I have just been with the importer who fills a supermarket chain's toy aisle. They want a palm-size folding quadcopter for children, flown indoors and in calm gardens, at 200,000 a year. The chain reopens the price every spring, so craft and battery together must cost us under 6.50 US dollars to build, without the hand controller.

Folded, with its propellers on, it must fit the box insert they already have: 65 mm wide, 70 long, 30 high. They ask for 35 g ready to fly and 9 minutes of lively flight from a 3.7 V supply, reckoned at 11 W. It must hold its height by itself. A child must be able to open it and swap an empty battery for a full one without tools. The spare charges while the other flies, within 90 minutes, from a 5 V, 0.5 A port and the micro-USB B lead already in the box.

Their hand controller works at 2.4 GHz and should reach 80 m. A camera version follows next year and must use the same body tools.

Expect 10 N up under one motor in a hard landing, 20 N from a thumb sideways on a motor with the craft folded or open, and a 30 N squeeze on its back. A blocked rotor must not swing its arm. EN IEC 62115 for electric toys applies.

We are a plastic-toy moulder with our own board line. The tool room can give this job two moulds with side cores at most, and our presses do not fill broad sections thinner than about 0.8 mm.

# The design

**Nine minutes out of a 65 × 70 mm insert**

Nine minutes at 11 W is 1.65 Wh, or 446 mAh at 3.7 V. I take a 500 mAh pouch cell of 20 × 35 × 7.5 mm and 9.8 g. Four small motors weigh another 10.2 g (4 × 2.56), so 15 g is left for everything else. That will be hard to keep, and I size the lift for 40 g.

On fixed arms, two rotors side by side in 65 mm could be 32.5 mm across at most. Hover power goes as one over the diameter, so against the 42.4 mm propellers that folding allows they would need 42.4/32.5 = 1.3 times the power. So the fold has to make room for the larger ones.

**Arms that stop short of each other**

The arms turn on vertical pivots at x ±22, y ±23.5 mm. Thrust is then parallel to the pivot and cannot fold an arm. Each arm is 17.4 mm from pivot to motor. Folded, the two motor pods on one side stand 12.3 mm apart on centres, with 3.1 mm between them. Arms more than about 1.5 mm longer would have to cross, and pods 19 mm tall cannot lie one above the other in 30 mm.

Opened by 135°, the motors form a square of 70 mm. Folded, the propellers park side by side at 27° to the long axis, which makes the craft 63 mm wide. The price is an order of opening: each front propeller lies inboard of the rear hub, so the rear arms open first unless the child turns the rotors aside.

**Ten grams of lift from each rotor**

A quarter of 40 g is 0.098 N. Over a 42.4 mm disc the air must move at √(0.098/(2 × 1.2 × 0.00141)) = 5.4 m/s, an ideal 0.53 W. I allow about 1 W at the shaft.

Brushless motors would last longer, but each needs a three-phase controller, and the price rules that out. A 7 × 16 mm brushed coreless motor needs one transistor and a diode. Gearing would suit a larger propeller, for which there is no room folded, so the drive is direct. Full throttle should take 0.8 mN·m at 31,000 rpm against 2.4 mN·m stalled, and give about 17 gf a rotor, or 1.7 times the weight without guards. The motor's own sleeve bearings carry the rotor.

The propellers are moulded in PP, which bends in a crash and lets the hub be pulled off its shaft. The blades are 0.85 to 0.95 mm thick over most of their length because our presses fill no broad section much thinner. Thinner ones would waste less power. Bare at 31,000 rpm, they can cut a child's finger or injure an eye, so each pod must carry a clip-on guard. As it comes off for folding and may be forgotten, the craft must also bear a warning not to fly without it, pad-printed on the roof's rear panel. How the guards keep fingers out from above, below and the side, how they hold on the pods, where so far only a lug 0.3 mm proud is drawn for them, what keeps the motors off when a child ignores the warning, and what they weigh, cost and take from the thrust has to be worked out.

**A fold joint without metal springs or pins**

A landing puts 10 N × 17.4 mm = 174 N·mm into the pivot. A 3.3 mm post held only at its top would see about 50 MPa at its root, more than ABS bears. So the post is moulded under the upper ear, and its tip sits in a boss of the lower ear with a screw from below. The arm's eye is 6.5 mm long, to limit droop.

The thumb's 20 N is worse. Folded, the stop acts about 7.5 mm from the pivot and takes 20 × 17.4/7.5 = 46 N. Open, it acts at 4.7 mm and takes 74 N. The open stop is therefore shared: a tooth of the lower ear, 3.5 mm long and 2 mm high, rises into a notch in the upper wall. A lug of the lower ear backs the folded stop.

A spring finger in each lower ear rides a lobe on the eye. At either stop it stays bent by 0.25 mm on a 30° ramp, which presses the arm home. I estimate 7 mN·m to move the arm off its stop, nearly three times the stalled motor's own torque.

**A body built round the battery**

A cell fixed inside would save much of the pack's 5 g of case, board and socket, but a child could not swap it or charge a spare alone. I keep a closed pack that slides out of the tail.

The waist follows from the cell. Half its width is 10 mm; room, case wall, play, guide and shell add 0.4 + 0.9 + 0.2 + 0.9 + 0.92, which makes 13.3 mm. The body is 13.4 at mid-length and a little less toward the nose, where the guides run into its wall. The cell sits well forward in the pack, its middle only 1.5 mm behind the rotors' centre, because the charger and sockets already load the tail.

A tongue of the belly clicks into a pocket under the pack. Two rails hang from the roof, 0.2 mm above the pack, so a squeezed back comes to rest on the pack's case. Four skids under the belly end 1 mm above the ground and take over when a foot yields.

**Boards, wires and one button**

The flight board, 18.4 × 46.5 mm, lies flat above the pack. A barometer holds the height, under a plug of open foam that keeps off the propellers' gusts. The aerial is a quarter wave of wire, 300/2.4/4 = 31 mm, looped in the empty nose. The power button is a tongue of the roof over a small switch, with a board screw 3.5 mm away to take a hard press.

Four stalled motors would draw 4 × 3.4 = 13.6 A through a plug good for 7 A. The processor therefore starts them one by one, holds the sum under 6 A and cuts them when a rotor is blocked.

Each motor's two 0.5 mm leads run under the arm, round the eye and up to the board. A 0.4 mm slit on each side of the fold grips them. The charger, protection and a thermistor on the cell all travel in the pack, with vents at the charger.

**Where the two side-core moulds go**

At this volume every plastic piece is injection moulded, in ABS apart from the propellers. The foot snaps into windows in the pod's wall that lie across the mould's pull, so the left- and right-hand arm moulds take the two sets of side cores. Everything else opens straight: windows run out to a parting edge, and the barbs of trim and foot stand where the mould can reach past them.

The nose has an opening of 8.9 × 5.7 mm, filled for now by a separate blank.

**Putting it together, and taking it apart**

Motors and feet go into the arms, and the eight leads are soldered to the flight board on the bench. The trim snaps onto the upper shell, which then lies upside down and receives foam, board and arms, then the blank and the lower shell. Seven equal 1.4 × 4 mm screws hold the board and the shells. The pack is welded shut, so a worn cell means a new pack. Propellers go on last, with the foot backed up, and can be changed by hand.

**Check against the hand-over note**

- Folded size: met, 63.2 × 69.5 × 29.5 mm, but only with the guards off, which need a place of their own in the box (the importer must be asked for one), and with the propellers turned to their parking angle, where nothing on the craft locks them. The hub ends 2 mm above the shaft's end, as 0.5 mm more would make the height 30.0 mm and leave nothing for tolerances.
- 35 g: missed, at about 40 g. The swappable pack is the main reason. As the swap must stay, I ask the importer: will 40 g plus the guards do?
- 9 minutes at 11 W: to be tested. The rated 1.85 Wh gives 10 minutes, but high-rate cells of this size may hold only 350 to 400 mAh, which gives 7 to 8. The cell is rated at 12C, which is 12 × 0.5 = 6 A and no more than the limit, as slower cells hold more. It must be bought on 1.65 Wh delivered at 11 W. If none this size gives that, the importer must be asked about a shorter flight, since a longer cell would run into the front motors' leads and the camera's room.
- Height hold, indoors and in a calm garden, and 80 m range with their hand controller: to be tested.
- Opening and battery swap without tools: met, as neither has a fastener to undo; the hand forces are to be tested.
- Charging a spare alone: met, as the charger and its micro-USB B socket are in the pack. 90 minutes: to be tested; 500 mAh at 0.5 A is 60 minutes plus the taper.
- Camera version: to be tested. The opening is there, but the camera is not chosen and must share the nose with the aerial.
- 10 N landing: to be tested; I expect about 20 MPa and 0.6 to 0.9 mm of give.
- 20 N thumb: to be tested. Open, I expect about 40 MPa in the arm's shoulder, which leaves ABS almost no margin. This is the weakest spot: before release the shoulder must be made thicker, or the arm moulded in a stronger plastic such as PC/ABS.
- 30 N squeeze: to be tested.
- Blocked rotor: missed by my estimate. The finger holds the arm on its stop up to 7 mN·m, against 2.4 from the motor alone. But an obstacle that stops a blade 5 mm from its axis can push on the arm too, 2.4 × (1 + 17.4/5) = 10.8 mN·m in all. That lifts the arm off its stop, though not over the lobe, which takes about 18, and the bent ABS finger slackens with time. So a steeper ramp or a stiffer finger has to be worked out.
- EN IEC 62115: missed, as a child can still reach the bare blades. The guards have to be worked out first; the rest is to be tested.
- Two side-core moulds and 0.8 mm in broad sections: met; only small spots are thinner, such as the button's neck at 0.7 mm and the blades' edges.
- 6.50 dollars: not costed, which has to be done, guards included, before release. Brushed motors, moulded posts, springs, latch and button, one foot for all corners and one screw size serve it.

The model that follows doesn't have the guards or the printed warning yet. It is not to be released without them, the importer's answers, and the changes and tests above.

design.py (build123d, millimetres) builds the pieces and their assembly, and ends with product, the parts list, where each made piece names the folder of its shop programs. Its other words: bodies: what moves as one, the first standing still; joins: how the copies of a body hold; joints: a tree, each at 0 in the pose drawn; after: joints that move first; holds_by: the pair that keeps a setting, or hand, or load; stops: copies that meet at the end of a range; followers: pushed along until they touch; cables: drawn only; order: each copy with the way it comes from, and how far; show: about six seconds of the product at work; comes_out: pulls right out; limbs: a latch, tab or flap that bends as part of its piece; yearly: how many are made in a year; spec: the ratings, loads, sizes and flows of such a product; drives: what moves each axis; balances: it walks, flies, swims or balances. Part 1 of 2:

FILE: design.py
"""KY905 Mini: a palm-size toy quadcopter with four folding arms and a slide-in battery, drawn folded.
The nose points to -y, and the origin lies on the floor midway between the four arm pivots."""

import functools
import math

from build123d import *


# ---- all mouldings
WALL, SHELL = 0.9, 0.92  # the small mouldings, and the body's two halves
RIB = 0.9  # at its tip
DRAFT = 0.7  # degrees
LEAN = math.tan(math.radians(DRAFT))
CENTRED_UP = (Align.CENTER, Align.CENTER, Align.MIN)

# ---- heights above the floor
BELLY_Z = 4.4
CHINE_Z = 6.2
PARTING_Z = 11
EAR_BOTTOM_Z = 5.8
EAR_TOP_Z = 16.9
ABOVE_Z = 26  # clear of the spine

# ---- body. Outlines are right halves, from the nose's middle to the tail's
BODY_PLAN = [(0, -32.2), (7.1, -31.5), (12.2, -26.1), (13.15, -21), (13.4, 5), (14.8, 21), (14.8, 25), (14.2, 31), (9, 36.2), (0, 36.9)]
BELLY_PLAN = [(0, -27.5), (6, -27), (10.6, -23.5), (11.7, -20), (11.8, 5), (13, 21), (13, 25), (12.4, 30.2), (8.2, 34.5), (0, 35.1)]
BODY_CORNER = 1.5
# y, height of the crown, half width of the spine, half width over the bead on each side of it
PANEL_ROW = (8.1, 24.9, 8.2, 9.1)  # where the rear panel begins
ROOF_ROWS = [(-34, 23.0, 8.0, 9.1), (-20, 24.4, 8.0, 9.1), (-6, 25.0, 8.1, 9.1), PANEL_ROW, (23, 24.2, 8.0, 9.1), (38, 22.7, 7.3, 9.2)]
CROWN, BEAD_H, SHOULDER_DROP, SHOULDER_SLOPE = 0.55, 0.22, 0.8, 0.5
# y, then x and z of the flank's lower and upper crease
FLANK_ROWS = [(-34, 12.9, 17.0, 10.4, 20.5), (4, 13.2, 18.0, 11.3, 22.9), (23, 14.7, 19.2, 14.1, 20.8), (38, 13.6, 17.9, 13.0, 19.6)]
CANOPY_FOOT = (19, 7, [(0, -30.8), (11.1, -29), (13.7, 4), (20, 8), (20, 40), (0, 41)])  # height, corner radius, outline
CANOPY_HEAD = (25.5, 0.9, [(0, -21), (6.2, -19.6), (10.1, 4), (20, 8), (20, 40), (0, 41)])
CANOPY_BLEND = 0.8  # round the front of the spine, as far as the beads
TAIL_SEAM = [(0, 31), (8.4, 30.2), (9.2, 30.4), (13.5, 27.9), (15.3, 27.6), (15.3, 40), (0, 41)]
SEAM_GAP = 0.07  # each side
GROOVE_KNEE_X, GROOVE_END = 9.6, (11.9, 2.9)
GROOVE_WIDTH, GROOVE_DEPTH = 0.5, 0.25

# ---- ears and folds
PIVOT_X, PIVOT_Y = 22, 23.5
EAR_R, EAR_BEVEL, EAR_ROOT_X = 5.2, 0.55, 11
EAR_WAIST_ANGLE, EAR_END_ANGLE = 30, 20
TOE_IN, FOLD = 3.8, 135
CORNERS = {"front right": (-1, -1), "rear left": (1, 1), "front left": (1, -1), "rear right": (-1, 1)}  # as the craft flies
EAR_ROOF, EAR_FLOOR = 1.2, 1
POST_D, POST_PLAY, POST_SPIGOT, POST_TAPER, POST_FILLET = 3.3, 0.15, 0.5, 0.08, 0.3  # the taper on the radius
THRUST_PLAY = 0.06  # above and below the eye
ARM_Z, ARM_HEIGHT = PARTING_Z + 0.1, 4.3
ARM_TOP_Z = ARM_Z + ARM_HEIGHT
WINDOW_Z = ARM_TOP_Z + THRUST_PLAY
EYE_R, EAR_BOSS_R, EAR_BOSS_Z = 2.75, 2.5, 8.8  # the eye reaches down into the lower ear, and the motor leads wrap round it
EYE_Z, POST_TIP_Z = EAR_BOSS_Z + THRUST_PLAY, EAR_BOSS_Z - POST_SPIGOT
FINGER_R, FINGER_T, FINGER_TIP_T, FINGER_NOSE_R = 3.3, 1.4, 1, 0.4  # the detent spring: its inner face and thickness at the root
FINGER_FILLET = 0.4  # round its root
FINGER_SPAN, FINGER_BEARING = 58, 88  # degrees; the bearing from the folded arm
FINGER_ROOT_Z, FINGER_TOP_Z = EAR_BOTTOM_Z + EAR_FLOOR, ARM_TOP_Z
CAM_LIFT, CAM_PRELOAD, CAM_HEIGHT = 0.45, 0.25, 1.1  # how far the finger is bent on the lobe, and on its ramps with the arm at either stop
CAM_RAMP = 30  # degrees between the ramp's push and the way that the finger bends
OPEN_STOP = [(1.85, 2.4), (2.85, 4.3)]  # along and across the arm: this face pushes along the ear's wall, not across it
STOP_TOOTH, STOP_TOOTH_SETBACK = (3.5, 2), 0.03  # the lower ear's wall rises into the upper one's, and shares the open stop: long, high; behind the upper face
NOTCH_PLAY, NOTCH_DRAFT = 0.1, 3  # round that tooth; degrees, where the mould's halves shut
FOLDED_STOP, STOP_HEIGHT = (6.6, 8.3), 4  # from and to along the arm
STOP_AT, STOP_FLANGE = 6.9, (3, 1.1)  # the ear's wall turns in along the folded arm: that flange's middle along the arm; long, thick
STOP_LUG, STOP_LUG_PLAY = (1.3, 1.9, 1.3), 0.1  # a lug of the lower ear backs the flange's free edge: wide, long, high
SKID_Y, SKID_Z, SKID_L = 16, 1, (6, 2.4)  # under the belly: they take a hard landing before the ears yield; length at root and tip

# ---- tapping screws 1.4
SCREW_D, SCREW_L, SCREW_HEAD_D, SCREW_HEAD_H = 1.4, 4, 2.7, 1.15
PILOT_D, CLEAR_D, COUNTERBORE_D = 1.1, 1.55, 3.1
PIVOT_SCREW_Z = POST_TIP_Z - WALL

# ---- arm, motor and foot
ARM_L = 17.4
ARM_ROOT_HALF, ARM_TAPER, ARM_NECK_HALF = 4, 0.08, 2.3
ARM_NECK, ARM_FLARE, ARM_END = 1.3, 3.6, 15.5  # stations along the arm
ARM_SIDE = 1.5  # the open channel's sides are thick, against twist
LEAD_D, LEAD_SLOT = 0.5, 1.4
CLIP_SLIT, CLIP_MOUTH, CLIP_LEAD_IN = 0.4, 1, 0.5  # two leads are pressed into each slit, one above the other, 0.1 tight
ARM_CLIP_X, ARM_CLIP_Z = 8, 13.3  # where they are gripped on the arm's side of each fold
EAR_CLIP_X, EAR_CLIP_Y, EAR_CLIP_Z, EAR_CLIP_L = 14.6, 20.4, 10.6, 3.2  # and on the body's side
MOTOR_D, MOTOR_L, MOTOR_NOSE_D, SHAFT_D, SHAFT_OUT = 7, 16, 2.5, 0.8, 6  # coreless motor 716
MOTOR_FACE_Z = 21.5
MOTOR_END_Z, SHAFT_END_Z = MOTOR_FACE_Z - MOTOR_L, MOTOR_FACE_Z + SHAFT_OUT
MOTOR_GRIP, MOTOR_SEAT = 0.05, 2.6  # tight on the diameter; length of the seat
POD_R, POD_RING_R, POD_TOP_Z, POD_MOUTH_R = 4.6, 3.3, 22.8, 3.62
POD_BOTTOM_Z = 3.6
POD_VENT = (1.7, 0.4, 3.55)  # long, wide, from the motor's axis
POD_LUG = (3.1, 0.3, 3.2)  # wide, proud, from the pod's foot: a propeller guard clips under it
FOOT_R, FOOT_PLAY, FOOT_MARGIN = 2.1, 0.06, 0.15  # the last under the barbs, so that they always catch
BARB, BARB_W, FOOT_BARB_Z = 0.4, 1.8, 4.65  # the snaps of foot and trim

# ---- propeller
PROP_R, PROP_PARKED = 21.2, 27
HUB_R, HUB_TOP_R, HUB_STEM_R, HUB_BORE = 2.05, 1.85, 1.5, 0.75
HUB_Z, HUB_TOP_Z, HUB_BAND = 23.3, 29.5, (24, 26.8)
BLADE_OUTLINE = [(0.8, 1.65), (3, 2.25), (5.4, 2.7), (8, 2.95), (10.7, 3.15), (12.5, 3.35), (14.3, 3.45), (15.9, 3.35), (17.3, 3.05), (18.7, 2.5), (19.8, 1.8), (20.7, 1), (PROP_R, 0.35)]  # radius, half chord
BLADE_ROOT_Z, BLADE_CONING, BLADE_PITCH, BLADE_STEEPEST = 25.2, 0.145, 28, 0.42
BLADE_ROOT_T, BLADE_TIP_T, BLADE_THICKEST = 0.95, 0.85, 0.35  # the last as a share of the chord; thinner blades don't fill in the mould
BLADE_EDGE, BLADE_BEND_R = 0.25, 16  # the trailing edge's land, and the radius of the camber line
AEROFOIL = [(0.03, 0.6), (0.12, 0.9), (0.35, 1), (0.8, 0.8)]  # share of the chord from the round nose, share of the thickness

# ---- nose trim and camera blank
TRIM_PLAN = [(0, -32.6), (7.3, -32), (12.7, -26.5), (15.5, -12.9), (11.2, -8.3), (0, -8)]
TRIM_INNER = [(0, -28.7), (6.4, -28.1), (10.6, -24.2), (11, -8), (11, -4), (0, -3)]
TRIM_ROWS = [(-34, 18.5, 5.5, 7.1), (-27, 21.1, 6.5, 8.2), (-17, 22.7, 7, 8.9), (-7, 23.3, 7, 9)]
TRIM_GAP = 0.08
TRIM_PEG_AT, PEG_D, PEG_PLAY, TRIM_HOOK_AT, TRIM_HOOK_W = (4.5, -30), 1.2, 0.06, (10.7, -21), 2.2
HOOK_Z = EAR_TOP_Z - SHELL - 0.03
LAMP_X, LAMP_Y, LAMP_WINDOW = 8, -12, (1.6, 3, 20)  # a side-view lamp on each edge of the board; the shell's window: across, along, top
LAMP_SLIT = (2.6, 18.6)  # in the skirt of the trim, which is translucent and glows as well: along, top
BLANK_W, BLANK_H, BLANK_FACE_Y, BLANK_FLANGE_Y, BLANK_FLANGE, LENS_D = 8.8, 5.6, -32.4, -30.7, 0.9, 3.4

# ---- power button
BUTTON_Y, BUTTON_R, BUTTON_SLOT, BUTTON_NECK_ANGLE = -3.2, 3.3, 0.4, 32
SYMBOL_R, SYMBOL_LINE, SYMBOL_BAR = 2.2, 0.45, 2.4
BUTTON_ROOT_Y = BUTTON_Y - BUTTON_R * math.cos(math.radians(BUTTON_NECK_ANGLE))
BUTTON_PIN_D, BUTTON_GAP, NECK_RELIEF, NECK_L = 1.5, 0.15, 0.25, 2.6  # the gap keeps the switch from being held down

# ---- flight board and what stands on it
BOARD_T, BOARD_Z, BOARD_HALF, BOARD_FRONT_Y, BOARD_REAR_Y, BOARD_CORNER = 0.8, 17.4, 9.2, -22.5, 24, 1.5
BOARD_TOP_Z = BOARD_Z + BOARD_T
BOARD_SCREWS, BOARD_HOLE_D, BOARD_BOSS_R = [(0, -15.5), (0, 2.3), (0, 14.5)], 1.6, 1.45  # the middle one takes a hard press on the switch
ROOF_RIB_Z = 22  # a cross rib at each of the two rear bosses
SWITCH_Y, SWITCH_SIZE, SWITCH_H, SWITCH_TRAVEL, PLUNGER_D = -1.2, (3, 2.5, 1.2), 1.6, 0.15, 1.5
BAROMETER_AT, BAROMETER_SIZE = (6.7, -6.2), (2.5, 2, 0.95)
FOAM_D, FOAM_T, FOAM_GRIP, FOAM_CUP = 5, 5, 0.3, 2.4  # a dry open-cell plug in a cup of the roof: tight on the diameter; the cup's depth
FOAM_SEAT_Z = BOARD_TOP_Z + FOAM_T + 0.1
FRONT_LEADS, REAR_LEADS, LEAD_HOLE_D = [(7.9, -21), (7.9, -19)], [(7.9, 21.8), (7.9, 19.8)], 0.6  # plus, minus
AERIAL_AT, AERIAL_D = (2.6, -19.5), 0.5  # the aerial is a quarter wave of wire, 31 long
PLUG_Y, PLUG_SIZE, POLE_PITCH, POLE_D, POLE_OUT, POLE_HOLE_D = 22, (6.4, 4, 2.8), 3, 0.9, 3.8, 1.1
POLE_Z = BOARD_TOP_Z + PLUG_SIZE[2] / 2

# ---- battery pack
CELL_SIZE, CELL_FRONT_Y, CELL_TERRACE, CELL_SWELL = (20, 35, 7.5), -16, 2.5, 0.6  # pouch cell 752035, well forward to balance the tail
SLIDE_PLAY, RAIL_X, RAIL_H = 0.2, 7.5, 0.25
PACK_HALF, PACK_FRONT_Y = CELL_SIZE[0] / 2 + 0.4 + WALL, CELL_FRONT_Y - 0.5 - WALL
PACK_NOSE = 1.5  # the chamfer on its front corners
PACK_SLEEVE = [(0, PACK_FRONT_Y - 0.1), (PACK_HALF - PACK_NOSE, PACK_FRONT_Y), (PACK_HALF, PACK_FRONT_Y + PACK_NOSE), (PACK_HALF, 32.9), (PACK_HALF - 2.5, 34.3), (0, 34.4)]  # it ends inside the tail
WELD_STEP, WELD_TONGUE, WELD_PLAY = 0.5, 0.4, 0.05  # the tray's tongue, which locates the lid: in from the outside, high, play
WELD_RIDGE, WELD_RIDGE_H = 0.4, 0.3  # the energy director on the tray's rim: wide at its foot, high
PACK_Z = BELLY_Z + SHELL + RAIL_H + 0.05
CELL_Z = PACK_Z + WALL
PACK_TOP_Z = CELL_Z + CELL_SIZE[2] + CELL_SWELL + WALL
MOUTH_Y, MOUTH_ANGLE, GUIDE_H = 24, 30, 1.9  # the bay narrows and lowers at this angle as far as MOUTH_Y; the side guides run on from there
HOLD_DOWN_X, HOLD_DOWN_FRONT_Y, HOLD_DOWN_Z = BOARD_HALF + 0.4 + RIB / 2, 11, PACK_TOP_Z + SLIDE_PLAY
LATCH_ROOT_Y, LATCH_Y, LATCH_W, LATCH_SLOT = 11.4, 21, 11.5, 1  # a tongue of the belly, which the pack pulls on; it catches behind the cell
CATCH_W, CATCH_H, CATCH_LAND, CATCH_HOLD, CATCH_LEAD = 6, 0.8, 0.4, 50, 22  # the last two in degrees: the face that holds, and the lead-in
VENTS, VENT_SIZE = [(x, y) for x in (-5, -2.5, 0, 2.5, 5) for y in (-17.5, 1)], (1.5, 16.5)
TRAY_VENTS, LID_VENTS, PACK_VENT_SIZE = [(x, 27.4) for x in (-5, -2.5, 0, 2.5, 5)], [(x, 27.4) for x in (-4.9, 4.9)], (1, 4.4)  # under and over the charger
PACK_BOARD_PLAN = [(9.7, 20.2), (9.7, 32.4), (6.8, 35.2)]
SOLDER_ROOM = 1.2  # between the pack board and the lid
PACK_BOARD_TOP_Z = PACK_TOP_Z - WALL - SOLDER_ROOM
PACK_PEG_AT, PACK_PEG_D, PACK_POST_R = (8, 28.4), 1.2, 1.05
PACK_PEG_HOLE_D = PACK_PEG_D + 0.1
CELL_LEAD_AT, CELL_LEAD_D = (7.8, 25.6), 0.9
CELL_EDGE_R, THERMISTOR_D, THERMISTOR_L = 1.8, 0.9, 3  # the bead is taped to the cell's rounded edge, where it doesn't swell, far from the charger
THERMISTOR_Y, THERMISTOR_ANGLE, THERMISTOR_LEADS, THERMISTOR_LEAD_D = -4, 50, [(8.3, 21.5), (6.7, 21.5)], 0.25
CHARGE_LAMP_AT, CHARGE_LAMP_WINDOW = (6.3, 33.1), 1.2
SOCKET_Y, SOCKET_SIZE = 26.6, (6.4, 4.8, POLE_Z + 1.4 - PACK_BOARD_TOP_Z)
USB_Z, USB_WINDOW = PACK_BOARD_TOP_Z - BOARD_T - 1.3, (8.6, 3.4)  # micro-USB B receptacle, shell 7.5 x 2.5


# ======== outlines and skins

def polar(radius, degrees):
    return radius * math.cos(math.radians(degrees)), radius * math.sin(math.radians(degrees))


def both_sides(points):
    return [(side * x, y) for x, y in points for side in (1, -1)]


def moved_in(half, by):
    """A half outline with every side moved inward."""
    ring = [Vector(-half[1][0], half[1][1]), *map(Vector, half), Vector(-half[-2][0], half[-2][1])]
    normals = [(b - a).normalized().rotate(Axis.Z, 90) for a, b in zip(ring, ring[1:])]
    return [tuple(p + (m + n) * (by / (1 + m.dot(n))))[:2] for p, m, n in zip(ring[1:], normals, normals[1:])]


def plan(half, z, inset=0.0, corner=0.0, corners=None):
    """A symmetric outline at height z: an arc across each end, straight sides, and all corners or only so many of the foremost rounded."""
    front, *right, rear = moved_in(half, inset)
    left = [(-x, y) for x, y in right]
    with BuildSketch(Plane.XY.offset(z)) as outline:
        with BuildLine():
            ThreePointArc(left[0], front, right[0])
            Polyline(right)
            ThreePointArc(right[-1], rear, left[-1])
            Polyline(left[::-1])
        make_face()
        if corner:
            fillet(outline.vertices().sort_by(Axis.Y)[:corners], corner)
    return outline.sketch.face()


def drafted(half, z0, z1, inset=0.0, corner=0.0, lean=LEAN):
    """A prism on an outline that narrows from z0 to z1."""
    with BuildPart() as prism:
        loft([plan(half, z0, inset, corner), plan(half, z1, inset + lean * abs(z1 - z0), corner)], ruled=True)
    return prism.part


def across(y):
    return Plane((0, y, 0), x_dir=(1, 0, 0), z_dir=(0, -1, 0))


def roof_section(y, top, spine, ledge, inset):
    """Crowned spine, a low bead along each of its edges, and the sloping shoulders. Inside, the beads are left out."""
    top, ledge = top - 1.06 * inset, ledge - 0.2 * inset
    bead = [(spine, top - CROWN), (spine + BEAD_H, top - CROWN + BEAD_H), (ledge - 0.3, top - CROWN + BEAD_H - 0.1)]
    right = ([] if inset else bead) + [(ledge, top - SHOULDER_DROP), (18, top - SHOULDER_DROP - SHOULDER_SLOPE * (18 - ledge)), (18, 0)]
    left = [(-x, z) for x, z in right]
    with BuildSketch(across(y)) as section:
        with BuildLine():
            ThreePointArc(left[0], (0, top), right[0])
            Polyline(right + left[::-1])
        make_face()
    return section.sketch.face()


def flank_section(y, x0, z0, x1, z1, inset):
    slope = (x0 - x1) / (z1 - z0)
    right = [(x0 + slope * (z0 - z) - inset * math.hypot(1, slope), z) for z in (0, ABOVE_Z + 1)]
    with BuildSketch(across(y)) as section:
        with BuildLine():
            Polyline(right + [(-x, z) for x, z in right[::-1]], close=True)
        make_face()
    return section.sketch.face()


@functools.cache
def under_roof(inset):
    with BuildPart() as roof:
        loft([roof_section(*row, inset) for row in ROOF_ROWS])
    return roof.part


def round_canopy(inset):
    """What lies outside the steep face that runs round the front of the spine."""
    with BuildPart() as outside:
        with Locations((0, 0, CANOPY_FOOT[0] - 0.75 * inset)):
            Box(36, 78, CANOPY_HEAD[0] - CANOPY_FOOT[0], align=CENTRED_UP)
        loft([plan(half, z - 0.75 * inset, 0.72 * inset, corner, 2) for z, corner, half in (CANOPY_FOOT, CANOPY_HEAD)], ruled=True, mode=Mode.SUBTRACT)
    return outside.part


def trim_rebate(inset):
    """The room that the nose trim takes, above the level of the ears."""
    (x0, y0), (x1, y1) = TRIM_PLAN[-3:-1]
    wide = [(0, -37), (18, -36), (18, y0 + (18 - x0) * (y1 - y0) / (x1 - x0)), *TRIM_PLAN[-2:]]
    with BuildPart() as rebate:
        add(drafted(wide, EAR_TOP_Z - inset, ABOVE_Z, -TRIM_GAP - inset, lean=-LEAN))
        add(drafted(TRIM_INNER, EAR_TOP_Z - inset, ABOVE_Z, TRIM_GAP + inset), mode=Mode.SUBTRACT)
    return rebate.part


def ear_plan(sx, sy, z, inset):
    radius = EAR_R - inset
    rim = [Vector(PIVOT_X, PIVOT_Y) + Vector(polar(radius, a)) for a in (EAR_WAIST_ANGLE - 90, 20, EAR_END_ANGLE + 90)]
    roots = [Vector(EAR_ROOT_X, p.Y - (p.X - EAR_ROOT_X) * math.tan(math.radians(a))) for p, a in ((rim[0], EAR_WAIST_ANGLE), (rim[2], EAR_END_ANGLE))]
    a, b, c, d, e = [(sx * p.X, sy * p.Y) for p in (*rim, *roots[::-1])]
    with BuildSketch(Plane.XY.offset(z)) as outline:
        with BuildLine():
            ThreePointArc(a, b, c)
            Polyline(c, d, e, a)
        make_face()
    return outline.sketch.face()


def ear(sx, sy, end_z, inset):
    """One ear from the parting up or down to end_z, with its bevelled edge."""
    way = math.copysign(1, end_z - PARTING_Z)
    side, deck, bevel = inset + LEAN * abs(end_z - PARTING_Z), inset * (EAR_ROOF if way > 0 else EAR_FLOOR) / SHELL, EAR_BEVEL - 0.2 * inset
    levels = [(PARTING_Z - way * inset, inset), (end_z - way * (deck + bevel), side), (end_z - way * deck, side + bevel)]
    with BuildPart() as lug:
        loft([ear_plan(sx, sy, z, by) for z, by in levels], ruled=True)
    return lug.part


@functools.cache
def upper_skin(inset):
    """The body above the parting; with an inset, the room inside it."""
    with BuildPart() as skin:
        add(drafted(BODY_PLAN, PARTING_Z - inset, ABOVE_Z, inset, BODY_CORNER))
        add(under_roof(inset), mode=Mode.INTERSECT)
        loft([flank_section(*row, inset) for row in FLANK_ROWS], ruled=True, mode=Mode.INTERSECT)
        add(round_canopy(inset), mode=Mode.SUBTRACT)
        add(trim_rebate(inset), mode=Mode.SUBTRACT)
        add([ear(sx, sy, EAR_TOP_Z, inset) for sx, sy in CORNERS.values()])
    return skin.part


@functools.cache
def lower_skin(inset):
    """The body below the parting"""
    levels = [(BODY_PLAN, PARTING_Z + inset, inset), (BODY_PLAN, CHINE_Z + 0.8 * inset, inset + 0.12), (BELLY_PLAN, BELLY_Z + inset, 0.45 * inset)]
    with BuildPart() as skin:
        loft([plan(*level, BODY_CORNER) for level in levels], ruled=True)
        add([ear(sx, sy, EAR_BOTTOM_Z, inset) for sx, sy in CORNERS.values()])
    return skin.part


def behind_seam(way, inset):
    """All behind the tail's seam, above (way 1) or below (way -1) the parting."""
    return drafted(TAIL_SEAM, PARTING_Z - way, PARTING_Z + way * (ABOVE_Z - PARTING_Z), inset)


@functools.cache
def pack_skin(way, inset):
    """Half of the battery case: the sleeve that goes into the body, and the body's tail."""
    end_z = PACK_TOP_Z if way > 0 else PACK_Z
    levels = [(PARTING_Z - way * inset, inset), (end_z - way * (0.6 + 0.6 * inset), inset + 0.06), (end_z - way * inset, 0.66 + 0.6 * inset)]
    with BuildPart() as skin:
        add((upper_skin if way > 0 else lower_skin)(inset * SHELL / WALL))
        add(behind_seam(way, SEAM_GAP + inset * SHELL / WALL), mode=Mode.INTERSECT)
        loft([plan(PACK_SLEEVE, z, by) for z, by in levels], ruled=True)
    return skin.part


def pack_rim(high, inset, lean=LEAN):
    """A low prism on the battery case's outline at the parting."""
    with BuildPart() as rim:
        add(drafted(BODY_PLAN, PARTING_Z, PARTING_Z + high, inset, BODY_CORNER, lean))
        add(drafted(TAIL_SEAM, PARTING_Z, PARTING_Z + high, SEAM_GAP + inset, lean=lean), mode=Mode.INTERSECT)
        add(drafted(PACK_SLEEVE, PARTING_Z, PARTING_Z + high, inset, lean=lean))
    return rim.part


# ======== where the arms lie

def pivot(sx, sy):
    return Vector(sx * PIVOT_X, sy * PIVOT_Y)


def heading(sx, sy, turned=0):
    """Of an arm, in degrees from +x, when it is opened by so many degrees."""
    return -sy * 90 - sx * sy * (TOE_IN - turned)


def on_arm(sx, sy, along, outward, z=0, turned=0):
    """A point so far along an arm and so far to the side that it opens to."""
    return pivot(sx, sy) + Vector(along, sx * sy * outward, z).rotate(Axis.Z, heading(sx, sy, turned))


def arm_half_width(along):
    return ARM_ROOT_HALF - ARM_TAPER * along


def arm_window(sx, sy):
    """The opening that an arm swings in; its two ends are the stops."""
    reach, (inner, outer) = 12, map(Vector, OPEN_STOP)
    ends = [[on_arm(sx, sy, u, -arm_half_width(u) - 0.02) for u in (0, reach)],
            [on_arm(sx, sy, p.X - 0.02, p.Y, 0, FOLD) for p in (inner, outer + 2 * (outer - inner))]]
    sweep = [on_arm(sx, sy, reach, 0, 0, FOLD * k / 4) for k in (1, 2, 3)]
    with BuildPart() as window:
        with BuildSketch(Plane.XY.offset(PARTING_Z)):
            with BuildLine():
                Polyline([on_arm(sx, sy, -1, 0, 0, FOLD / 2), *ends[0], *sweep, *ends[1][::-1]][::sx * sy], close=True)
            make_face()
        extrude(amount=WINDOW_Z - PARTING_Z, dir=(0, 0, 1), taper=DRAFT)
    return window.part


def behind_open_stop(sx, sy, start, end, high, draft):
    """Across the ear's wall, standing on the parting: from start to end behind the face of the open stop."""
    inner, outer = (on_arm(sx, sy, *point, PARTING_Z, FOLD) for point in OPEN_STOP)
    with BuildPart() as room:
        with BuildSketch(Plane(outer, x_dir=(outer - inner).rotate(Axis.Z, sx * sy * 90), z_dir=(0, 0, 1))):
            with Locations(((start + end) / 2, 0)):
                Rectangle(end - start, 3)
        extrude(amount=high, taper=draft)
    return room.part


def stop_notch(sx, sy):
    """In the upper ear's wall, for the tooth of the lower one"""
    long, high = STOP_TOOTH
    return behind_open_stop(sx, sy, -1, long + 2 * NOTCH_PLAY, high + NOTCH_PLAY, NOTCH_DRAFT)


def block(x, y, z0, z1, wide, long):
    """A rib or a window of that size at its tip z1, which grows toward its root z0."""
    with BuildPart() as rib:
        for z, more in ((z0, 2 * LEAN * abs(z1 - z0)), (z1, 0)):
            with BuildSketch(Plane((x, y, z))):
                Rectangle(wide + more, long + more)
        loft(ruled=True)
    return rib.part


def pin(x, y, z0, z1, radius):
    """A boss or a core pin with that radius at its tip z1, which grows toward its root z0."""
    with BuildPart() as boss:
        with Locations(Plane((x, y, z0), z_dir=(0, 0, z1 - z0))):
            Cone(radius + LEAN * abs(z1 - z0), radius, abs(z1 - z0), align=CENTRED_UP)
    return boss.part


def nose_window(way, reach=3.4):
    return block(0, BLANK_FLANGE_Y + 0.2 - reach / 2, PARTING_Z, PARTING_Z + way * (BLANK_H / 2 + 0.05), BLANK_W + 0.12, reach)


def lamp_windows():
    across_, along, top = LAMP_WINDOW
    return [block(side * (TRIM_INNER[3][0] - across_ / 2), LAMP_Y, EAR_TOP_Z - 2, top, across_, along) for side in (1, -1)]


def lamp_slits():
    along, top = LAMP_SLIT
    return [block(side * TRIM_PLAN[3][0], LAMP_Y, EAR_TOP_Z, top, 6, along) for side in (1, -1)]


def tail_windows(way):
    """For the USB socket and, above the parting, the charge lamp."""
    y, (wide, high) = BODY_PLAN[-1][1] - 0.9, USB_WINDOW
    windows = [block(0, y, PARTING_Z - way, USB_Z + way * high / 2, wide, 3)]
    if way > 0:
        windows.append(block(CHARGE_LAMP_AT[0], y, PARTING_Z - way, USB_Z + high / 2, CHARGE_LAMP_WINDOW, 3))
    return windows


def clip_slit(z):
    """Open downward, for two leads that run along x about the height z."""
    with BuildPart() as slit:
        with BuildSketch(Plane.YZ):
            low = z - LEAD_D - 0.1
            right = [(CLIP_MOUTH / 2, low - 1), (CLIP_MOUTH / 2, low - CLIP_LEAD_IN), (CLIP_SLIT / 2, low), (CLIP_SLIT / 2, z + LEAD_D)]
            Polygon(*right, *[(-y, z) for y, z in right[::-1]], align=None)
        extrude(amount=1, both=True)
    return slit.part


def clip_end_z(z):
    return z - LEAD_D - 0.1 - CLIP_LEAD_IN


# ======== body

def roof_engraving():
    """The V-groove that marks off the rear panel, and the power symbol."""
    y, top, spine, ledge = PANEL_ROW
    on_shoulder = lambda side, x, y: Vector(side * x, y, top - SHOULDER_DROP - SHOULDER_SLOPE * (x - ledge))
    button_z = ROOF_ROWS[2][1]
    with BuildPart() as lines:
        with Locations((0, y, top)):
            Box(2 * GROOVE_KNEE_X, 1.2 * GROOVE_WIDTH, 6)
        loft([roof_section(y + k * GROOVE_WIDTH, top + (2 * abs(k) - 1) * GROOVE_DEPTH, spine, ledge, 0) for k in (-1, 0, 1)], ruled=True, mode=Mode.SUBTRACT)
        for side in (1, -1):
            start, end = on_shoulder(side, GROOVE_KNEE_X - 0.05, y + 0.1), on_shoulder(side, *GROOVE_END)
            with BuildSketch(Plane(start, x_dir=(end - start).cross(Vector(0, 0, 1)), z_dir=start - end)):
                Polygon((0, -GROOVE_DEPTH - 0.03), (GROOVE_WIDTH, GROOVE_DEPTH), (-GROOVE_WIDTH, GROOVE_DEPTH), align=None)
            extrude(amount=-(end - start).length)
        levels = [(button_z + 0.1, SYMBOL_LINE + 0.2), (button_z - GROOVE_DEPTH - 0.03, 0.15)]
        for z, width in levels:
            with BuildSketch(Plane.XY.offset(z)):
                add(arc_slot((0, BUTTON_Y), SYMBOL_R, BUTTON_NECK_ANGLE - 90, 360 - 2 * BUTTON_NECK_ANGLE, width))
        loft(ruled=True)
        for z, width in levels:
            with BuildSketch(Plane((0, BUTTON_Y - SYMBOL_BAR / 2, z))):
                SlotCenterToCenter(SYMBOL_BAR, width, rotation=90)
        loft(ruled=True)
    return lines.part


def arc_slot(centre, radius, start, span, width):
    at = lambda r, a: Vector(centre) + Vector(polar(r, a))
    tip = math.degrees(math.atan(width / 2 / radius))
    inner, outer, end = radius - width / 2, radius + width / 2, start + span
    with BuildSketch() as slot:
        with BuildLine():
            ThreePointArc(at(outer, start), at(outer, start + span / 2), at(outer, end))
            ThreePointArc(at(outer, end), at(math.hypot(radius, width / 2), end + tip), at(inner, end))
            ThreePointArc(at(inner, end), at(inner, start + span / 2), at(inner, start))
            ThreePointArc(at(inner, start), at(math.hypot(radius, width / 2), start - tip), at(outer, start))
        make_face()
    return slot.sketch.face()


def lead_holes(sy):
    return FRONT_LEADS if sy < 0 else REAR_LEADS


def hold_down():
    """The rail over one edge of the pack. It rises toward the bay's mouth, and ahead of the gap for the rear motor's leads"""
    end_y, slope = TAIL_SEAM[2][1] - 1.3, math.tan(math.radians(MOUTH_ANGLE))
    (_, rear), (_, front) = REAR_LEADS
    with BuildPart() as rail:
        add(block(HOLD_DOWN_X, (HOLD_DOWN_FRONT_Y + end_y) / 2, ABOVE_Z, HOLD_DOWN_Z, RIB, end_y - HOLD_DOWN_FRONT_Y))
        with BuildSketch(Plane.YZ.offset(HOLD_DOWN_X)):
            Polygon((MOUTH_Y, HOLD_DOWN_Z), (MOUTH_Y + 6, HOLD_DOWN_Z), (MOUTH_Y + 6, HOLD_DOWN_Z + 6 * slope), align=None)
            gap_z = BOARD_Z + 0.2
            Polygon((front - LEAD_D - (gap_z - HOLD_DOWN_Z) / slope, HOLD_DOWN_Z), (rear + LEAD_D + 0.1, HOLD_DOWN_Z), (rear + LEAD_D, gap_z), (front - LEAD_D, gap_z), align=None)
        extrude(amount=RIB, both=True, mode=Mode.SUBTRACT)
    return rail.part


def ear_ribs(sx, sy):
    """The flange that is the folded stop, and the clip for the motor's leads"""
    long, thick = STOP_FLANGE
    with BuildPart() as ribs:
        with Locations(Location(pivot(sx, sy), (0, 0, heading(sx, sy)))):
            add(block(STOP_AT, -sx * sy * (arm_half_width(STOP_AT) + thick / 2 - 0.15), EAR_TOP_Z, PARTING_Z, long, thick + 0.3))  # the arm's window trims its face
        add(block(sx * EAR_CLIP_X, sy * EAR_CLIP_Y, EAR_TOP_Z, clip_end_z(EAR_CLIP_Z), RIB, EAR_CLIP_L))
        with Locations((sx * EAR_CLIP_X, sy * EAR_CLIP_Y)):
            add(clip_slit(EAR_CLIP_Z), mode=Mode.SUBTRACT)
        split(bisect_by=Plane.XY.offset(EAR_TOP_Z - EAR_ROOF / 2 - 0.1), keep=Keep.BOTTOM)
    return ribs.part


def make_upper_shell():
    with BuildPart() as fittings:  # all that hangs from the roof
        add(hold_down())
        mirror(about=Plane.YZ)
        for x, y in BOARD_SCREWS:
            add(pin(x, y, ABOVE_Z, BOARD_TOP_Z, BOARD_BOSS_R))
        for x, y in BOARD_SCREWS[1:]:
            add(block(x, y, ABOVE_Z, ROOF_RIB_Z, 2 * HOLD_DOWN_X + 2 * (y < HOLD_DOWN_FRONT_Y), RIB))
        add(pin(0, SWITCH_Y, ABOVE_Z, BOARD_TOP_Z + SWITCH_H + BUTTON_GAP, BUTTON_PIN_D / 2))
        cup_z, cup_r = FOAM_SEAT_Z - FOAM_CUP, (FOAM_D - FOAM_GRIP) / 2
        add(pin(*BAROMETER_AT, ABOVE_Z, cup_z, cup_r + RIB + 0.05))
        add(pin(*BAROMETER_AT, cup_z, FOAM_SEAT_Z, cup_r), mode=Mode.SUBTRACT)
        add(upper_skin(SHELL * 0.7), mode=Mode.INTERSECT)
    with BuildPart() as relief:  # the button's neck is thinned to bend
        with Locations((0, BUTTON_ROOT_Y + 0.5, ABOVE_Z - 2)):
            Box(2 * BUTTON_R * math.sin(math.radians(BUTTON_NECK_ANGLE)) + 0.2, NECK_L, 4)
        add(under_roof(SHELL - NECK_RELIEF), mode=Mode.INTERSECT)
    with BuildPart() as shell:
        add(upper_skin(0))
        add(upper_skin(SHELL), mode=Mode.SUBTRACT)
        add(behind_seam(1, -SEAM_GAP), mode=Mode.SUBTRACT)
        add([ear_ribs(*corner) for corner in CORNERS.values()])
        add([arm_window(*corner) for corner in CORNERS.values()] + lamp_windows() + [nose_window(1)], mode=Mode.SUBTRACT)
        add([stop_notch(*corner) for corner in CORNERS.values()], mode=Mode.SUBTRACT)
        add([roof_engraving(), relief.part], mode=Mode.SUBTRACT)
        with BuildSketch(Plane.XY.offset(ABOVE_Z)):
            add(arc_slot((0, BUTTON_Y), BUTTON_R, BUTTON_NECK_ANGLE - 90, 360 - 2 * BUTTON_NECK_ANGLE, BUTTON_SLOT))
        extrude(amount=-4, mode=Mode.SUBTRACT)
        add(fittings.part)
        with BuildPart(mode=Mode.PRIVATE) as post:  # pivot post with its thrust collar
            with BuildSketch(Plane.XZ) as section:
                tip, root = POST_D / 2 - POST_TAPER, EAR_TOP_Z - SHELL / 2
                Polygon((0, POST_TIP_Z), (tip - 0.25, POST_TIP_Z), (tip, POST_TIP_Z + 0.25), (POST_D / 2, WINDOW_Z), (EYE_R, WINDOW_Z), (EYE_R, root), (0, root), align=None)
                fillet(section.vertices().sort_by_distance((POST_D / 2, WINDOW_Z))[0], POST_FILLET)
            revolve(axis=Axis.Z)
        with Locations([pivot(*corner) for corner in CORNERS.values()]):
            add(post.part)
        with Locations([pivot(*corner) + (0, 0, POST_TIP_Z) for corner in CORNERS.values()]):
            Cone(PILOT_D / 2 + POST_TAPER / 2, PILOT_D / 2 - POST_TAPER / 2, WINDOW_Z - POST_TIP_Z, align=CENTRED_UP, mode=Mode.SUBTRACT)
        for x, y in BOARD_SCREWS:
            add(pin(x, y, BOARD_TOP_Z, BOARD_TOP_Z + 5.6, PILOT_D / 2 - 0.05), mode=Mode.SUBTRACT)
        with Locations([(x, y, EAR_TOP_Z) for x, y in both_sides([TRIM_PEG_AT])]):
            Cylinder(PEG_D / 2, 2 * SHELL + 0.2, mode=Mode.SUBTRACT)
        with Locations([(x, y, EAR_TOP_Z) for x, y in both_sides([(TRIM_HOOK_AT[0] + (RIB + BARB) / 2 + 0.1, TRIM_HOOK_AT[1])])]):
            Box(RIB + BARB + 0.3, TRIM_HOOK_W + 0.2, 2 * EAR_ROOF + 0.2, mode=Mode.SUBTRACT)
        _, crown_z, spine, _ = ROOF_ROWS[1]
        brow = shell.edges().filter_by_position(Axis.Y, BODY_PLAN[0][1], BOARD_SCREWS[0][1] - 2).filter_by_position(Axis.X, -spine, spine)
        fillet(brow.filter_by_position(Axis.Z, crown_z - SHELL, ABOVE_Z), CANOPY_BLEND)
    return shell.part


def finger_faces(z):
    """The radii of the detent finger's inner and outer face at that height."""
    inner = FINGER_R + LEAN * (z - FINGER_ROOT_Z)
    return inner, inner + FINGER_T + (FINGER_TIP_T - FINGER_T) * (z - FINGER_ROOT_Z) / (FINGER_TOP_Z - FINGER_ROOT_Z)


def finger_half_span(z):
    return FINGER_SPAN / 2 + math.degrees(LEAN * (FINGER_TOP_Z - z) / FINGER_R)


def detent_finger():
    """About the pivot, centred on +x: a curved, tapered leaf, with a fillet at its root and a lead-in for the cam at its tip"""
    with BuildPart() as finger:
        for z, lead_in in ((FINGER_ROOT_Z - EAR_FLOOR / 2, 0), (FINGER_TOP_Z - 0.35, 0), (FINGER_TOP_Z, 0.2)):
            (inner, outer), half = finger_faces(z), finger_half_span(z) - math.degrees(lead_in / FINGER_R)
            with BuildSketch(Plane.XY.offset(z)) as section:
                with BuildLine():
                    arcs = [CenterArc((0, 0), radius, -half, 2 * half) for radius in (inner + lead_in, outer)]
                    for end in (0, 1):
                        Line(arcs[0] @ end, arcs[1] @ end)
                make_face()
                fillet(section.vertices(), FINGER_NOSE_R - lead_in / 2)
        loft(ruled=True)
        with Locations((FINGER_R + FINGER_T / 2, 0, FINGER_ROOT_Z)):  # a patch of the ear's floor
            Box(3.4, 5.8, EAR_FLOOR / 2, align=(Align.CENTER, Align.CENTER, Align.MAX))
        fillet(finger.faces().filter_by_position(Axis.Z, FINGER_ROOT_Z - 0.01, FINGER_ROOT_Z + 0.01)[0].inner_wires()[0].edges(), FINGER_FILLET)
    return finger.part


def stop_lug(sx, sy):
    """It stands in the lower ear, and reaches up behind the folded stop"""
    wide, long, high = STOP_LUG
    middle = arm_half_width(STOP_AT) + STOP_FLANGE[1] + STOP_LUG_PLAY + long / 2
    with BuildPart() as lug:
        with Locations(Location(pivot(sx, sy), (0, 0, heading(sx, sy)))):
            add(block(STOP_AT, -sx * sy * middle, EAR_BOTTOM_Z + EAR_FLOOR / 2, PARTING_Z + high, wide, long))
            add(block(STOP_AT, -sx * sy * (middle - 2), EAR_BOTTOM_Z + EAR_FLOOR / 2, PARTING_Z - STOP_LUG_PLAY, RIB, 3))  # its web to the ear's wall
        chamfer(lug.edges().group_by(Axis.Z)[-1], 0.3)
    return lug.part


def stop_tooth(sx, sy):
    """The lower half of the open stop, with a lead-in for the arm's shoulder"""
    long, high = STOP_TOOTH
    with BuildPart() as tooth:
        add(behind_open_stop(sx, sy, STOP_TOOTH_SETBACK, long, high, DRAFT))
        chamfer(tooth.edges().group_by(Axis.Z)[-1], 0.2)
        loft([ear_plan(sx, sy, PARTING_Z + up, LEAN * up) for up in (0, high)], ruled=True, mode=Mode.INTERSECT)
        loft([ear_plan(sx, sy, PARTING_Z + up, SHELL - LEAN * up) for up in (0, high)], ruled=True, mode=Mode.SUBTRACT)
    return tooth.part


def catch_profile():
    """y and z round the latch's catch. The face that holds meets the edge of the pack's pocket at LATCH_Y."""
    floor, top = BELLY_Z + SHELL - 0.1, PACK_Z + CATCH_H
    hold, lead = (math.tan(math.radians(angle)) for angle in (CATCH_HOLD, CATCH_LEAD))
    crest = LATCH_Y + CATCH_H / hold
    return [(LATCH_Y - (PACK_Z - floor) / hold, floor), (crest + CATCH_LAND + (top - floor) / lead, floor), (crest + CATCH_LAND, top), (crest, top)]


def latch_tip_y():
    return catch_profile()[1][0] + 0.1


def make_lower_shell():
    """The whole underside"""
    floor, guide_x = BELLY_Z + SHELL, PACK_HALF + SLIDE_PLAY + RIB / 2
    tongue = latch_tip_y() - LATCH_ROOT_Y
    with BuildPart() as fittings:
        for side in (1, -1):  # a slanted rib leads the pack onto each unbroken side guide
            add(block(side * guide_x, (CELL_FRONT_Y + MOUTH_Y) / 2, floor - 0.3, PACK_Z + GUIDE_H, RIB, MOUTH_Y - CELL_FRONT_Y + 0.6))
            with Locations(Location((side * (guide_x + 0.1), MOUTH_Y), (0, 0, -side * MOUTH_ANGLE))):
                add(block(0, 2.5, floor - 0.3, PARTING_Z, RIB + 0.15, 5))
        for x, y in both_sides([(RAIL_X, PACK_FRONT_Y - 1.13)]):  # the pack's stops
            add(block(x, y, floor - 0.3, PACK_Z + 2, RIB + 0.3, 2.1))
        for x, y in both_sides([(BLANK_W / 2 + 0.3, BLANK_FLANGE_Y + WALL + 0.95)]):  # behind the camera blank
            add(block(x, y, floor - 0.3, PARTING_Z - 1, RIB + 0.3, 1.75))
        with Locations([(x, y, floor - 0.3) for x, y in both_sides([(RAIL_X, (PACK_FRONT_Y + TAIL_SEAM[1][1]) / 2 - 0.5)])]):
            Box(RIB, TAIL_SEAM[1][1] - PACK_FRONT_Y - 1, RAIL_H + 0.3, align=CENTRED_UP)
        add(lower_skin(SHELL * 0.7), mode=Mode.INTERSECT)
    with BuildPart() as shell:
        add(lower_skin(0))
        add(lower_skin(SHELL), mode=Mode.SUBTRACT)
        add(fittings.part)
        add([behind_seam(-1, -SEAM_GAP), nose_window(-1)], mode=Mode.SUBTRACT)
        for sx, sy in CORNERS.values():
            x, y, _ = pivot(sx, sy)
            add(pin(x, y, EAR_BOTTOM_Z + SHELL / 2, EAR_BOSS_Z, EAR_BOSS_R))
            add(pin(x, y, EAR_BOTTOM_Z, PIVOT_SCREW_Z, COUNTERBORE_D / 2 - 0.05), mode=Mode.SUBTRACT)
            with Locations((x, y, EAR_BOSS_Z)):
                CounterBoreHole(CLEAR_D / 2, POST_D / 2 - POST_TAPER / 2, POST_SPIGOT, 2)
            with Locations(Location((x, y), (0, 0, heading(sx, sy, -FINGER_BEARING)))):
                add(detent_finger())
            add([stop_lug(sx, sy), stop_tooth(sx, sy)])
        with BuildSketch(Plane.XY.offset(BELLY_Z - 1)):
            with Locations((0, LATCH_ROOT_Y)):  # the slot round the latch's tongue
                Rectangle(LATCH_W + 2 * LATCH_SLOT, tongue + LATCH_SLOT, align=(Align.CENTER, Align.MIN))
                Rectangle(LATCH_W, tongue, align=(Align.CENTER, Align.MIN), mode=Mode.SUBTRACT)
            with Locations(VENTS):
                SlotOverall(VENT_SIZE[1], VENT_SIZE[0], rotation=90)
        extrude(amount=SHELL + 1.1, mode=Mode.SUBTRACT)
        with BuildSketch(Plane.YZ):
            Polygon(*catch_profile(), align=None)
        extrude(amount=CATCH_W / 2, both=True)
        for x, y in both_sides([(RAIL_X + 1, SKID_Y), (RAIL_X + 1, -SKID_Y)]):
            for z, long, wide in ((BELLY_Z + 0.1, SKID_L[0], RIB + 0.3), (SKID_Z, SKID_L[1], RIB + 0.1)):
                with BuildSketch(Plane((x, y, z))):
                    SlotOverall(long, wide, rotation=90)
            loft(ruled=True)
    return shell.part


@functools.cache
def trim_skin(inset):
    with BuildPart() as skin:
        add(drafted(TRIM_PLAN, EAR_TOP_Z - inset, ABOVE_Z, inset, 0.8, lean=2 * LEAN))
        loft([roof_section(*row, inset) for row in TRIM_ROWS], mode=Mode.INTERSECT)
    return skin.part


def make_nose_trim():
    x, y = TRIM_HOOK_AT
    with BuildPart() as pegs:  # two pegs locate its front, and a hook on each springy leg holds it down
        add(block(x + RIB / 2, y, ABOVE_Z, HOOK_Z - 1, RIB + 0.2, TRIM_HOOK_W))
        with Locations((*TRIM_PEG_AT, HOOK_Z)):
            Cylinder((PEG_D - PEG_PLAY) / 2, 6, align=CENTRED_UP)
        chamfer(pegs.edges().filter_by(GeomType.CIRCLE).sort_by(Axis.Z)[0], 0.15)
        mirror(about=Plane.YZ)
        loft([roof_section(*row, WALL * 0.7) for row in TRIM_ROWS], mode=Mode.INTERSECT)
    with BuildPart() as trim:
        add(trim_skin(0))
        add(trim_skin(WALL), mode=Mode.SUBTRACT)
        add(pegs.part)
        extrude(plan(TRIM_INNER, HOOK_Z - 2), 12, dir=(0, 0, 1), mode=Mode.SUBTRACT)
        add(lamp_slits(), mode=Mode.SUBTRACT)
        with BuildSketch(across(y)):  # the barbs stand clear of the roof's edge, so the mould needs no slide
            Polygon((x + 0.3, HOOK_Z), (x - BARB, HOOK_Z), (x - BARB, HOOK_Z - 0.15), (x + 0.1, HOOK_Z - 1), (x + 0.3, HOOK_Z - 1), align=None)
            mirror(about=Plane.YZ)
        extrude(amount=TRIM_HOOK_W / 2 - 0.05, both=True)
    return trim.part


def make_camera_blank():
    """Closes the nose in the version without a camera. Its face is at z = depth"""
    depth = BLANK_FLANGE_Y + WALL - BLANK_FACE_Y
    with BuildPart() as blank:
        with BuildSketch():
            RectangleRounded(BLANK_W + 2 * BLANK_FLANGE, BLANK_H + 2 * BLANK_FLANGE, 1)
        extrude(amount=WALL)
        with BuildSketch(Plane.XY.offset(WALL)):
            RectangleRounded(BLANK_W, BLANK_H, 0.5)
        extrude(amount=depth - WALL, taper=2)
        chamfer(blank.edges().group_by(Axis.Z)[-1], 0.3)
        with BuildSketch():
            RectangleRounded(BLANK_W - 2 * WALL, BLANK_H - 2 * WALL, 0.4)
        extrude(amount=depth - WALL - 0.2, taper=2, mode=Mode.SUBTRACT)
        with Locations((0, 0, depth)):
            Cone(LENS_D / 2 - 0.5, LENS_D / 2, 0.3, align=(Align.CENTER, Align.CENTER, Align.MAX), mode=Mode.SUBTRACT)
    return blank.part


# ======== arms and rotors. An arm lies along +x from its pivot, at its height in the product

def beam(inset):
    """The arm between eye and pod: a round-backed channel, open below."""
    with BuildPart() as channel:
        for x, half in ((ARM_NECK, ARM_NECK_HALF), (ARM_FLARE, arm_half_width(ARM_FLARE)), (ARM_END, arm_half_width(ARM_END))):
            with BuildSketch(Plane.YZ.offset(x)):
                with Locations((0, ARM_Z - 0.4)):
                    Ellipse(half - inset * ARM_SIDE / WALL, ARM_HEIGHT + 0.3 - inset)
        loft(ruled=True)
        split(bisect_by=Plane.XY.offset(ARM_Z - 0.2 * inset), keep=Keep.TOP)
    return channel.part


def cam_plan(z):
    """The lobe that the detent finger rides on between the folded and the open arm. At either stop a corner of the finger,
    bent by CAM_PRELOAD, bears on one of its two ramps and presses the arm home."""
    height = ARM_TOP_Z - CAM_HEIGHT
    nose_r = finger_faces(height)[0] + FINGER_NOSE_R
    nose_angle = finger_half_span(height) - math.degrees(math.asin(FINGER_NOSE_R / nose_r))
    nose = Vector(polar(nose_r, -nose_angle))
    back = FINGER_NOSE_R + LEAN * (z - height)  # from the nose's centre to the drafted lobe
    ramp = (nose + (CAM_PRELOAD, 0)).dot(Vector(polar(1, CAM_RAMP))) - back  # its distance from the pivot
    crest, foot = (nose + (CAM_LIFT, 0)).length - back, EYE_R - 0.2
    middle = -FINGER_BEARING - FOLD / 2
    on_ramp = lambda radius, way: polar(radius, middle + way * (FOLD / 2 + CAM_RAMP - math.degrees(math.acos(ramp / radius))))
    with BuildSketch(Plane.XY.offset(z)) as lobe:
        with BuildLine():
            ThreePointArc(on_ramp(crest, 1), polar(crest, middle), on_ramp(crest, -1))
            Polyline(on_ramp(crest, -1), on_ramp(foot, -1), (0, 0), on_ramp(foot, 1), on_ramp(crest, 1))
        make_face()
    return lobe.sketch.face()


def cam_prism():
    with BuildPart() as prism:
        loft([cam_plan(z) for z in (ARM_Z - 1, ARM_TOP_Z + 1)], ruled=True)
    return prism.part


def pod_vent():
    long, wide, radius = POD_VENT
    with BuildPart() as vent:
        with BuildSketch(Plane.XY.offset(MOTOR_FACE_Z - 0.5)):
            with Locations((ARM_L, -radius)):
                SlotOverall(long, wide)
        extrude(amount=3)
    return vent.part


def lead_slot():
    return block(ARM_L - POD_R + 0.5, 0, POD_BOTTOM_Z, ARM_TOP_Z - WALL - 0.3, 2.2, LEAD_SLOT)


def foot_window(side, reach=2):
    """Through the pod's wall, for a barb of the foot"""
    with BuildPart() as window:
        with BuildSketch(Plane((ARM_L, side * (POD_MOUTH_R - 0.3), FOOT_BARB_Z - FOOT_MARGIN + 0.5), x_dir=(1, 0, 0), z_dir=(0, side, 0))):
            Rectangle(BARB_W + 0.3, 1)
        extrude(amount=reach)
    return window.part

def make_arm_a():
    """Front right and rear left: opens anticlockwise."""
    seat, shoulder = (MOTOR_D - MOTOR_GRIP) / 2, POD_R - LEAN * (MOTOR_FACE_Z - ARM_Z)
    with BuildPart() as pod:
        with BuildSketch(Plane.XZ):
            Polygon((0, POD_BOTTOM_Z), (POD_R - LEAN * (ARM_Z - POD_BOTTOM_Z), POD_BOTTOM_Z), (POD_R, ARM_Z), (shoulder, MOTOR_FACE_Z - 0.2), (shoulder - 0.4, MOTOR_FACE_Z + 0.5),
                    (POD_RING_R + 0.1, POD_TOP_Z - 0.4), (POD_RING_R, POD_TOP_Z - 0.15), (POD_RING_R - 0.2, POD_TOP_Z), (0, POD_TOP_Z), align=None)
        revolve(axis=Axis.Z)
    with BuildPart() as bore:
        with BuildSketch(Plane.XZ):
            Polygon((0, POD_BOTTOM_Z), (POD_MOUTH_R + 0.2, POD_BOTTOM_Z), (POD_MOUTH_R, POD_BOTTOM_Z + 0.3), (POD_MOUTH_R, MOTOR_END_Z), (seat, MOTOR_FACE_Z - MOTOR_SEAT), (seat, MOTOR_FACE_Z - 0.2),
                    (seat - 0.2, MOTOR_FACE_Z), (MOTOR_NOSE_D / 2 + 0.35, MOTOR_FACE_Z), (MOTOR_NOSE_D / 2 + 0.35, POD_TOP_Z), (0, POD_TOP_Z), align=None)
        revolve(axis=Axis.Z)
    with BuildPart() as crush_rib:  # three of them keep the motor upright in the drafted bore
        with BuildSketch(Plane.XZ):
            Polygon((0, MOTOR_END_Z + 1), (0.25, MOTOR_END_Z + 1), (0.5, MOTOR_END_Z + 3), (0.5, MOTOR_FACE_Z - 0.1), (0, MOTOR_FACE_Z - 0.1), align=None)
        revolve(axis=Axis.Z)
    with BuildPart() as cam:
        with BuildSketch(Plane.XZ):
            under = ARM_TOP_Z - CAM_HEIGHT
            Polygon((EYE_R - 0.5, under - 1.1), (FINGER_R + 0.8, under + 0.05), (FINGER_R + 0.8, ARM_TOP_Z), (EYE_R - 0.5, ARM_TOP_Z), align=None)
        revolve(axis=Axis.Z)
        add(cam_prism(), mode=Mode.INTERSECT)
    with BuildPart() as clip:  # a cross rib with a slit that grips the two leads
        add(block(ARM_CLIP_X, 0, ARM_TOP_Z, clip_end_z(ARM_CLIP_Z), RIB + 0.2, 8))
        add(beam(WALL * 0.7), mode=Mode.INTERSECT)
        with Locations((ARM_CLIP_X, 0)):
            add(clip_slit(ARM_CLIP_Z), mode=Mode.SUBTRACT)
    with BuildPart() as arm:
        add(beam(0))
        with BuildSketch(Plane.XY.offset(ARM_Z)):  # flat shoulders meet the ends of the window over their height
            Polygon((1, 0.5), (EAR_R - 0.3, 0.5), (4.1, 3.3), (3.3, 4.05), *OPEN_STOP[::-1], (1, 2.3), align=None)
            Polygon((FOLDED_STOP[0] - 1, -1), *[(u, -arm_half_width(u) - 0.01) for u in FOLDED_STOP], (FOLDED_STOP[0] + 0.5, -1), align=None)
        extrude(amount=STOP_HEIGHT, taper=DRAFT)
        add(beam(WALL), mode=Mode.SUBTRACT)
        add(clip.part)
        add(pin(0, 0, ARM_Z, ARM_TOP_Z, EYE_R - LEAN * ARM_HEIGHT))
        add(pin(0, 0, ARM_Z, EYE_Z, EYE_R - LEAN * (ARM_Z - EYE_Z)))
        add(cam.part)
        wide, proud, above = POD_LUG
        with BuildSketch(Plane.XY.offset(POD_BOTTOM_Z + above)):
            with Locations((ARM_L, 0)):
                Circle(POD_R + proud - 0.05)
                Rectangle(wide, 2 * POD_R, align=(Align.CENTER, Align.MAX), mode=Mode.INTERSECT)
        extrude(amount=ARM_Z - POD_BOTTOM_Z - above, taper=-DRAFT)
        with Locations((ARM_L, 0)):
            add(pod.part)
            add(bore.part, mode=Mode.SUBTRACT)
            with PolarLocations(seat + 0.48, 3):
                add(crush_rib.part)
        add([lead_slot(), pod_vent(), foot_window(1), foot_window(-1)], mode=Mode.SUBTRACT)
        with BuildSketch(Plane.XZ):  # the eye's bore follows the post's draft
            r = (POST_D + POST_PLAY) / 2
            Polygon((0, EYE_Z), (r - POST_TAPER * (WINDOW_Z - EYE_Z) / (WINDOW_Z - POST_TIP_Z), EYE_Z), (r, ARM_TOP_Z - POST_FILLET), (r + POST_FILLET, ARM_TOP_Z), (0, ARM_TOP_Z), align=None)
        revolve(axis=Axis.Z, mode=Mode.SUBTRACT)
    return arm.part


def make_arm_b():
    """Front left and rear right: opens clockwise."""
    with BuildPart() as arm:
        add(make_arm_a())
        mirror(about=Plane.XZ, mode=Mode.REPLACE)
    return arm.part


def under_barbs():
    """A notch in the foot's shoulder under each barb, which the mould reaches through."""
    with BuildPart() as notches:
        with BuildSketch():
            Rectangle(BARB_W + 0.3, 2 * POD_R + 1)
            Circle(POD_MOUTH_R - FOOT_PLAY / 2, mode=Mode.SUBTRACT)
        extrude(amount=FOOT_BARB_Z)
    return notches.part


def make_foot():
    """Snaps into the slit pod and backs up the motor; the notch for the leads is toward -x"""
    rim, spigot, top = POD_R - LEAN * (ARM_Z - POD_BOTTOM_Z), POD_MOUTH_R - FOOT_PLAY / 2, MOTOR_END_Z - 0.1
    with BuildPart() as barbs:
        with BuildSketch(Plane.XZ):
            Polygon((spigot - 0.5, FOOT_BARB_Z), (spigot + BARB, FOOT_BARB_Z), (spigot + BARB, FOOT_BARB_Z + 0.1), (spigot - 0.05, top), (spigot - 0.5, top), align=None)
        revolve(axis=Axis.Z)
        Box(BARB_W, 2 * POD_R, top, align=CENTRED_UP, mode=Mode.INTERSECT)
    with BuildPart() as foot:
        with BuildSketch(Plane.XZ):
            Polygon((0, 0), (FOOT_R - 0.4, 0), (FOOT_R, 0.3), (rim - 0.05, POD_BOTTOM_Z - 0.6), (rim, POD_BOTTOM_Z), (spigot, POD_BOTTOM_Z), (spigot, top - 0.3), (spigot - 0.2, top),
                    (spigot - WALL, top), (spigot - WALL - 0.05, POD_BOTTOM_Z - 1), (FOOT_R - 0.7, WALL), (0, WALL), align=None)
        revolve(axis=Axis.Z)
        with Locations((-POD_MOUTH_R, 0, POD_BOTTOM_Z)):
            Box(3, LEAD_SLOT + 0.2, 3, align=CENTRED_UP, mode=Mode.SUBTRACT)
        add(under_barbs(), mode=Mode.SUBTRACT)
        add(barbs.part)
    return foot.part


def make_motor_can():
    with BuildPart() as can:
        Cylinder(MOTOR_D / 2, MOTOR_L, align=(Align.CENTER, Align.CENTER, Align.MAX))
        fillet(can.edges().group_by(Axis.Z)[-1], 0.4)
        Cylinder(MOTOR_NOSE_D / 2, 0.5, align=CENTRED_UP)
        with Locations((0, 0, -MOTOR_L)):
            Cylinder(MOTOR_D / 2 - 0.5, 0.8, mode=Mode.SUBTRACT)  # the brush cap lies inside the rim
        with Locations((0, 0, 0.5)):
            Hole(SHAFT_D / 2 + 0.03, MOTOR_L - 1.5)
    return can.part


def make_motor_shaft():
    with BuildPart() as shaft:
        with Locations((0, 0, SHAFT_OUT)):
            Cylinder(SHAFT_D / 2, SHAFT_OUT + MOTOR_L - 3, align=(Align.CENTER, Align.CENTER, Align.MAX))
        chamfer(shaft.edges().group_by(Axis.Z)[-1], 0.1)
    return shaft.part


def on_camber(radius, y, above=0.0):
    """(y, z) on the camber line of the blade along +x, whose leading edge is toward +y."""
    slope = min(BLADE_PITCH / (2 * math.pi * radius), BLADE_STEEPEST)
    return y, BLADE_ROOT_Z + BLADE_CONING * radius + slope * y - y ** 2 / (2 * BLADE_BEND_R) + above
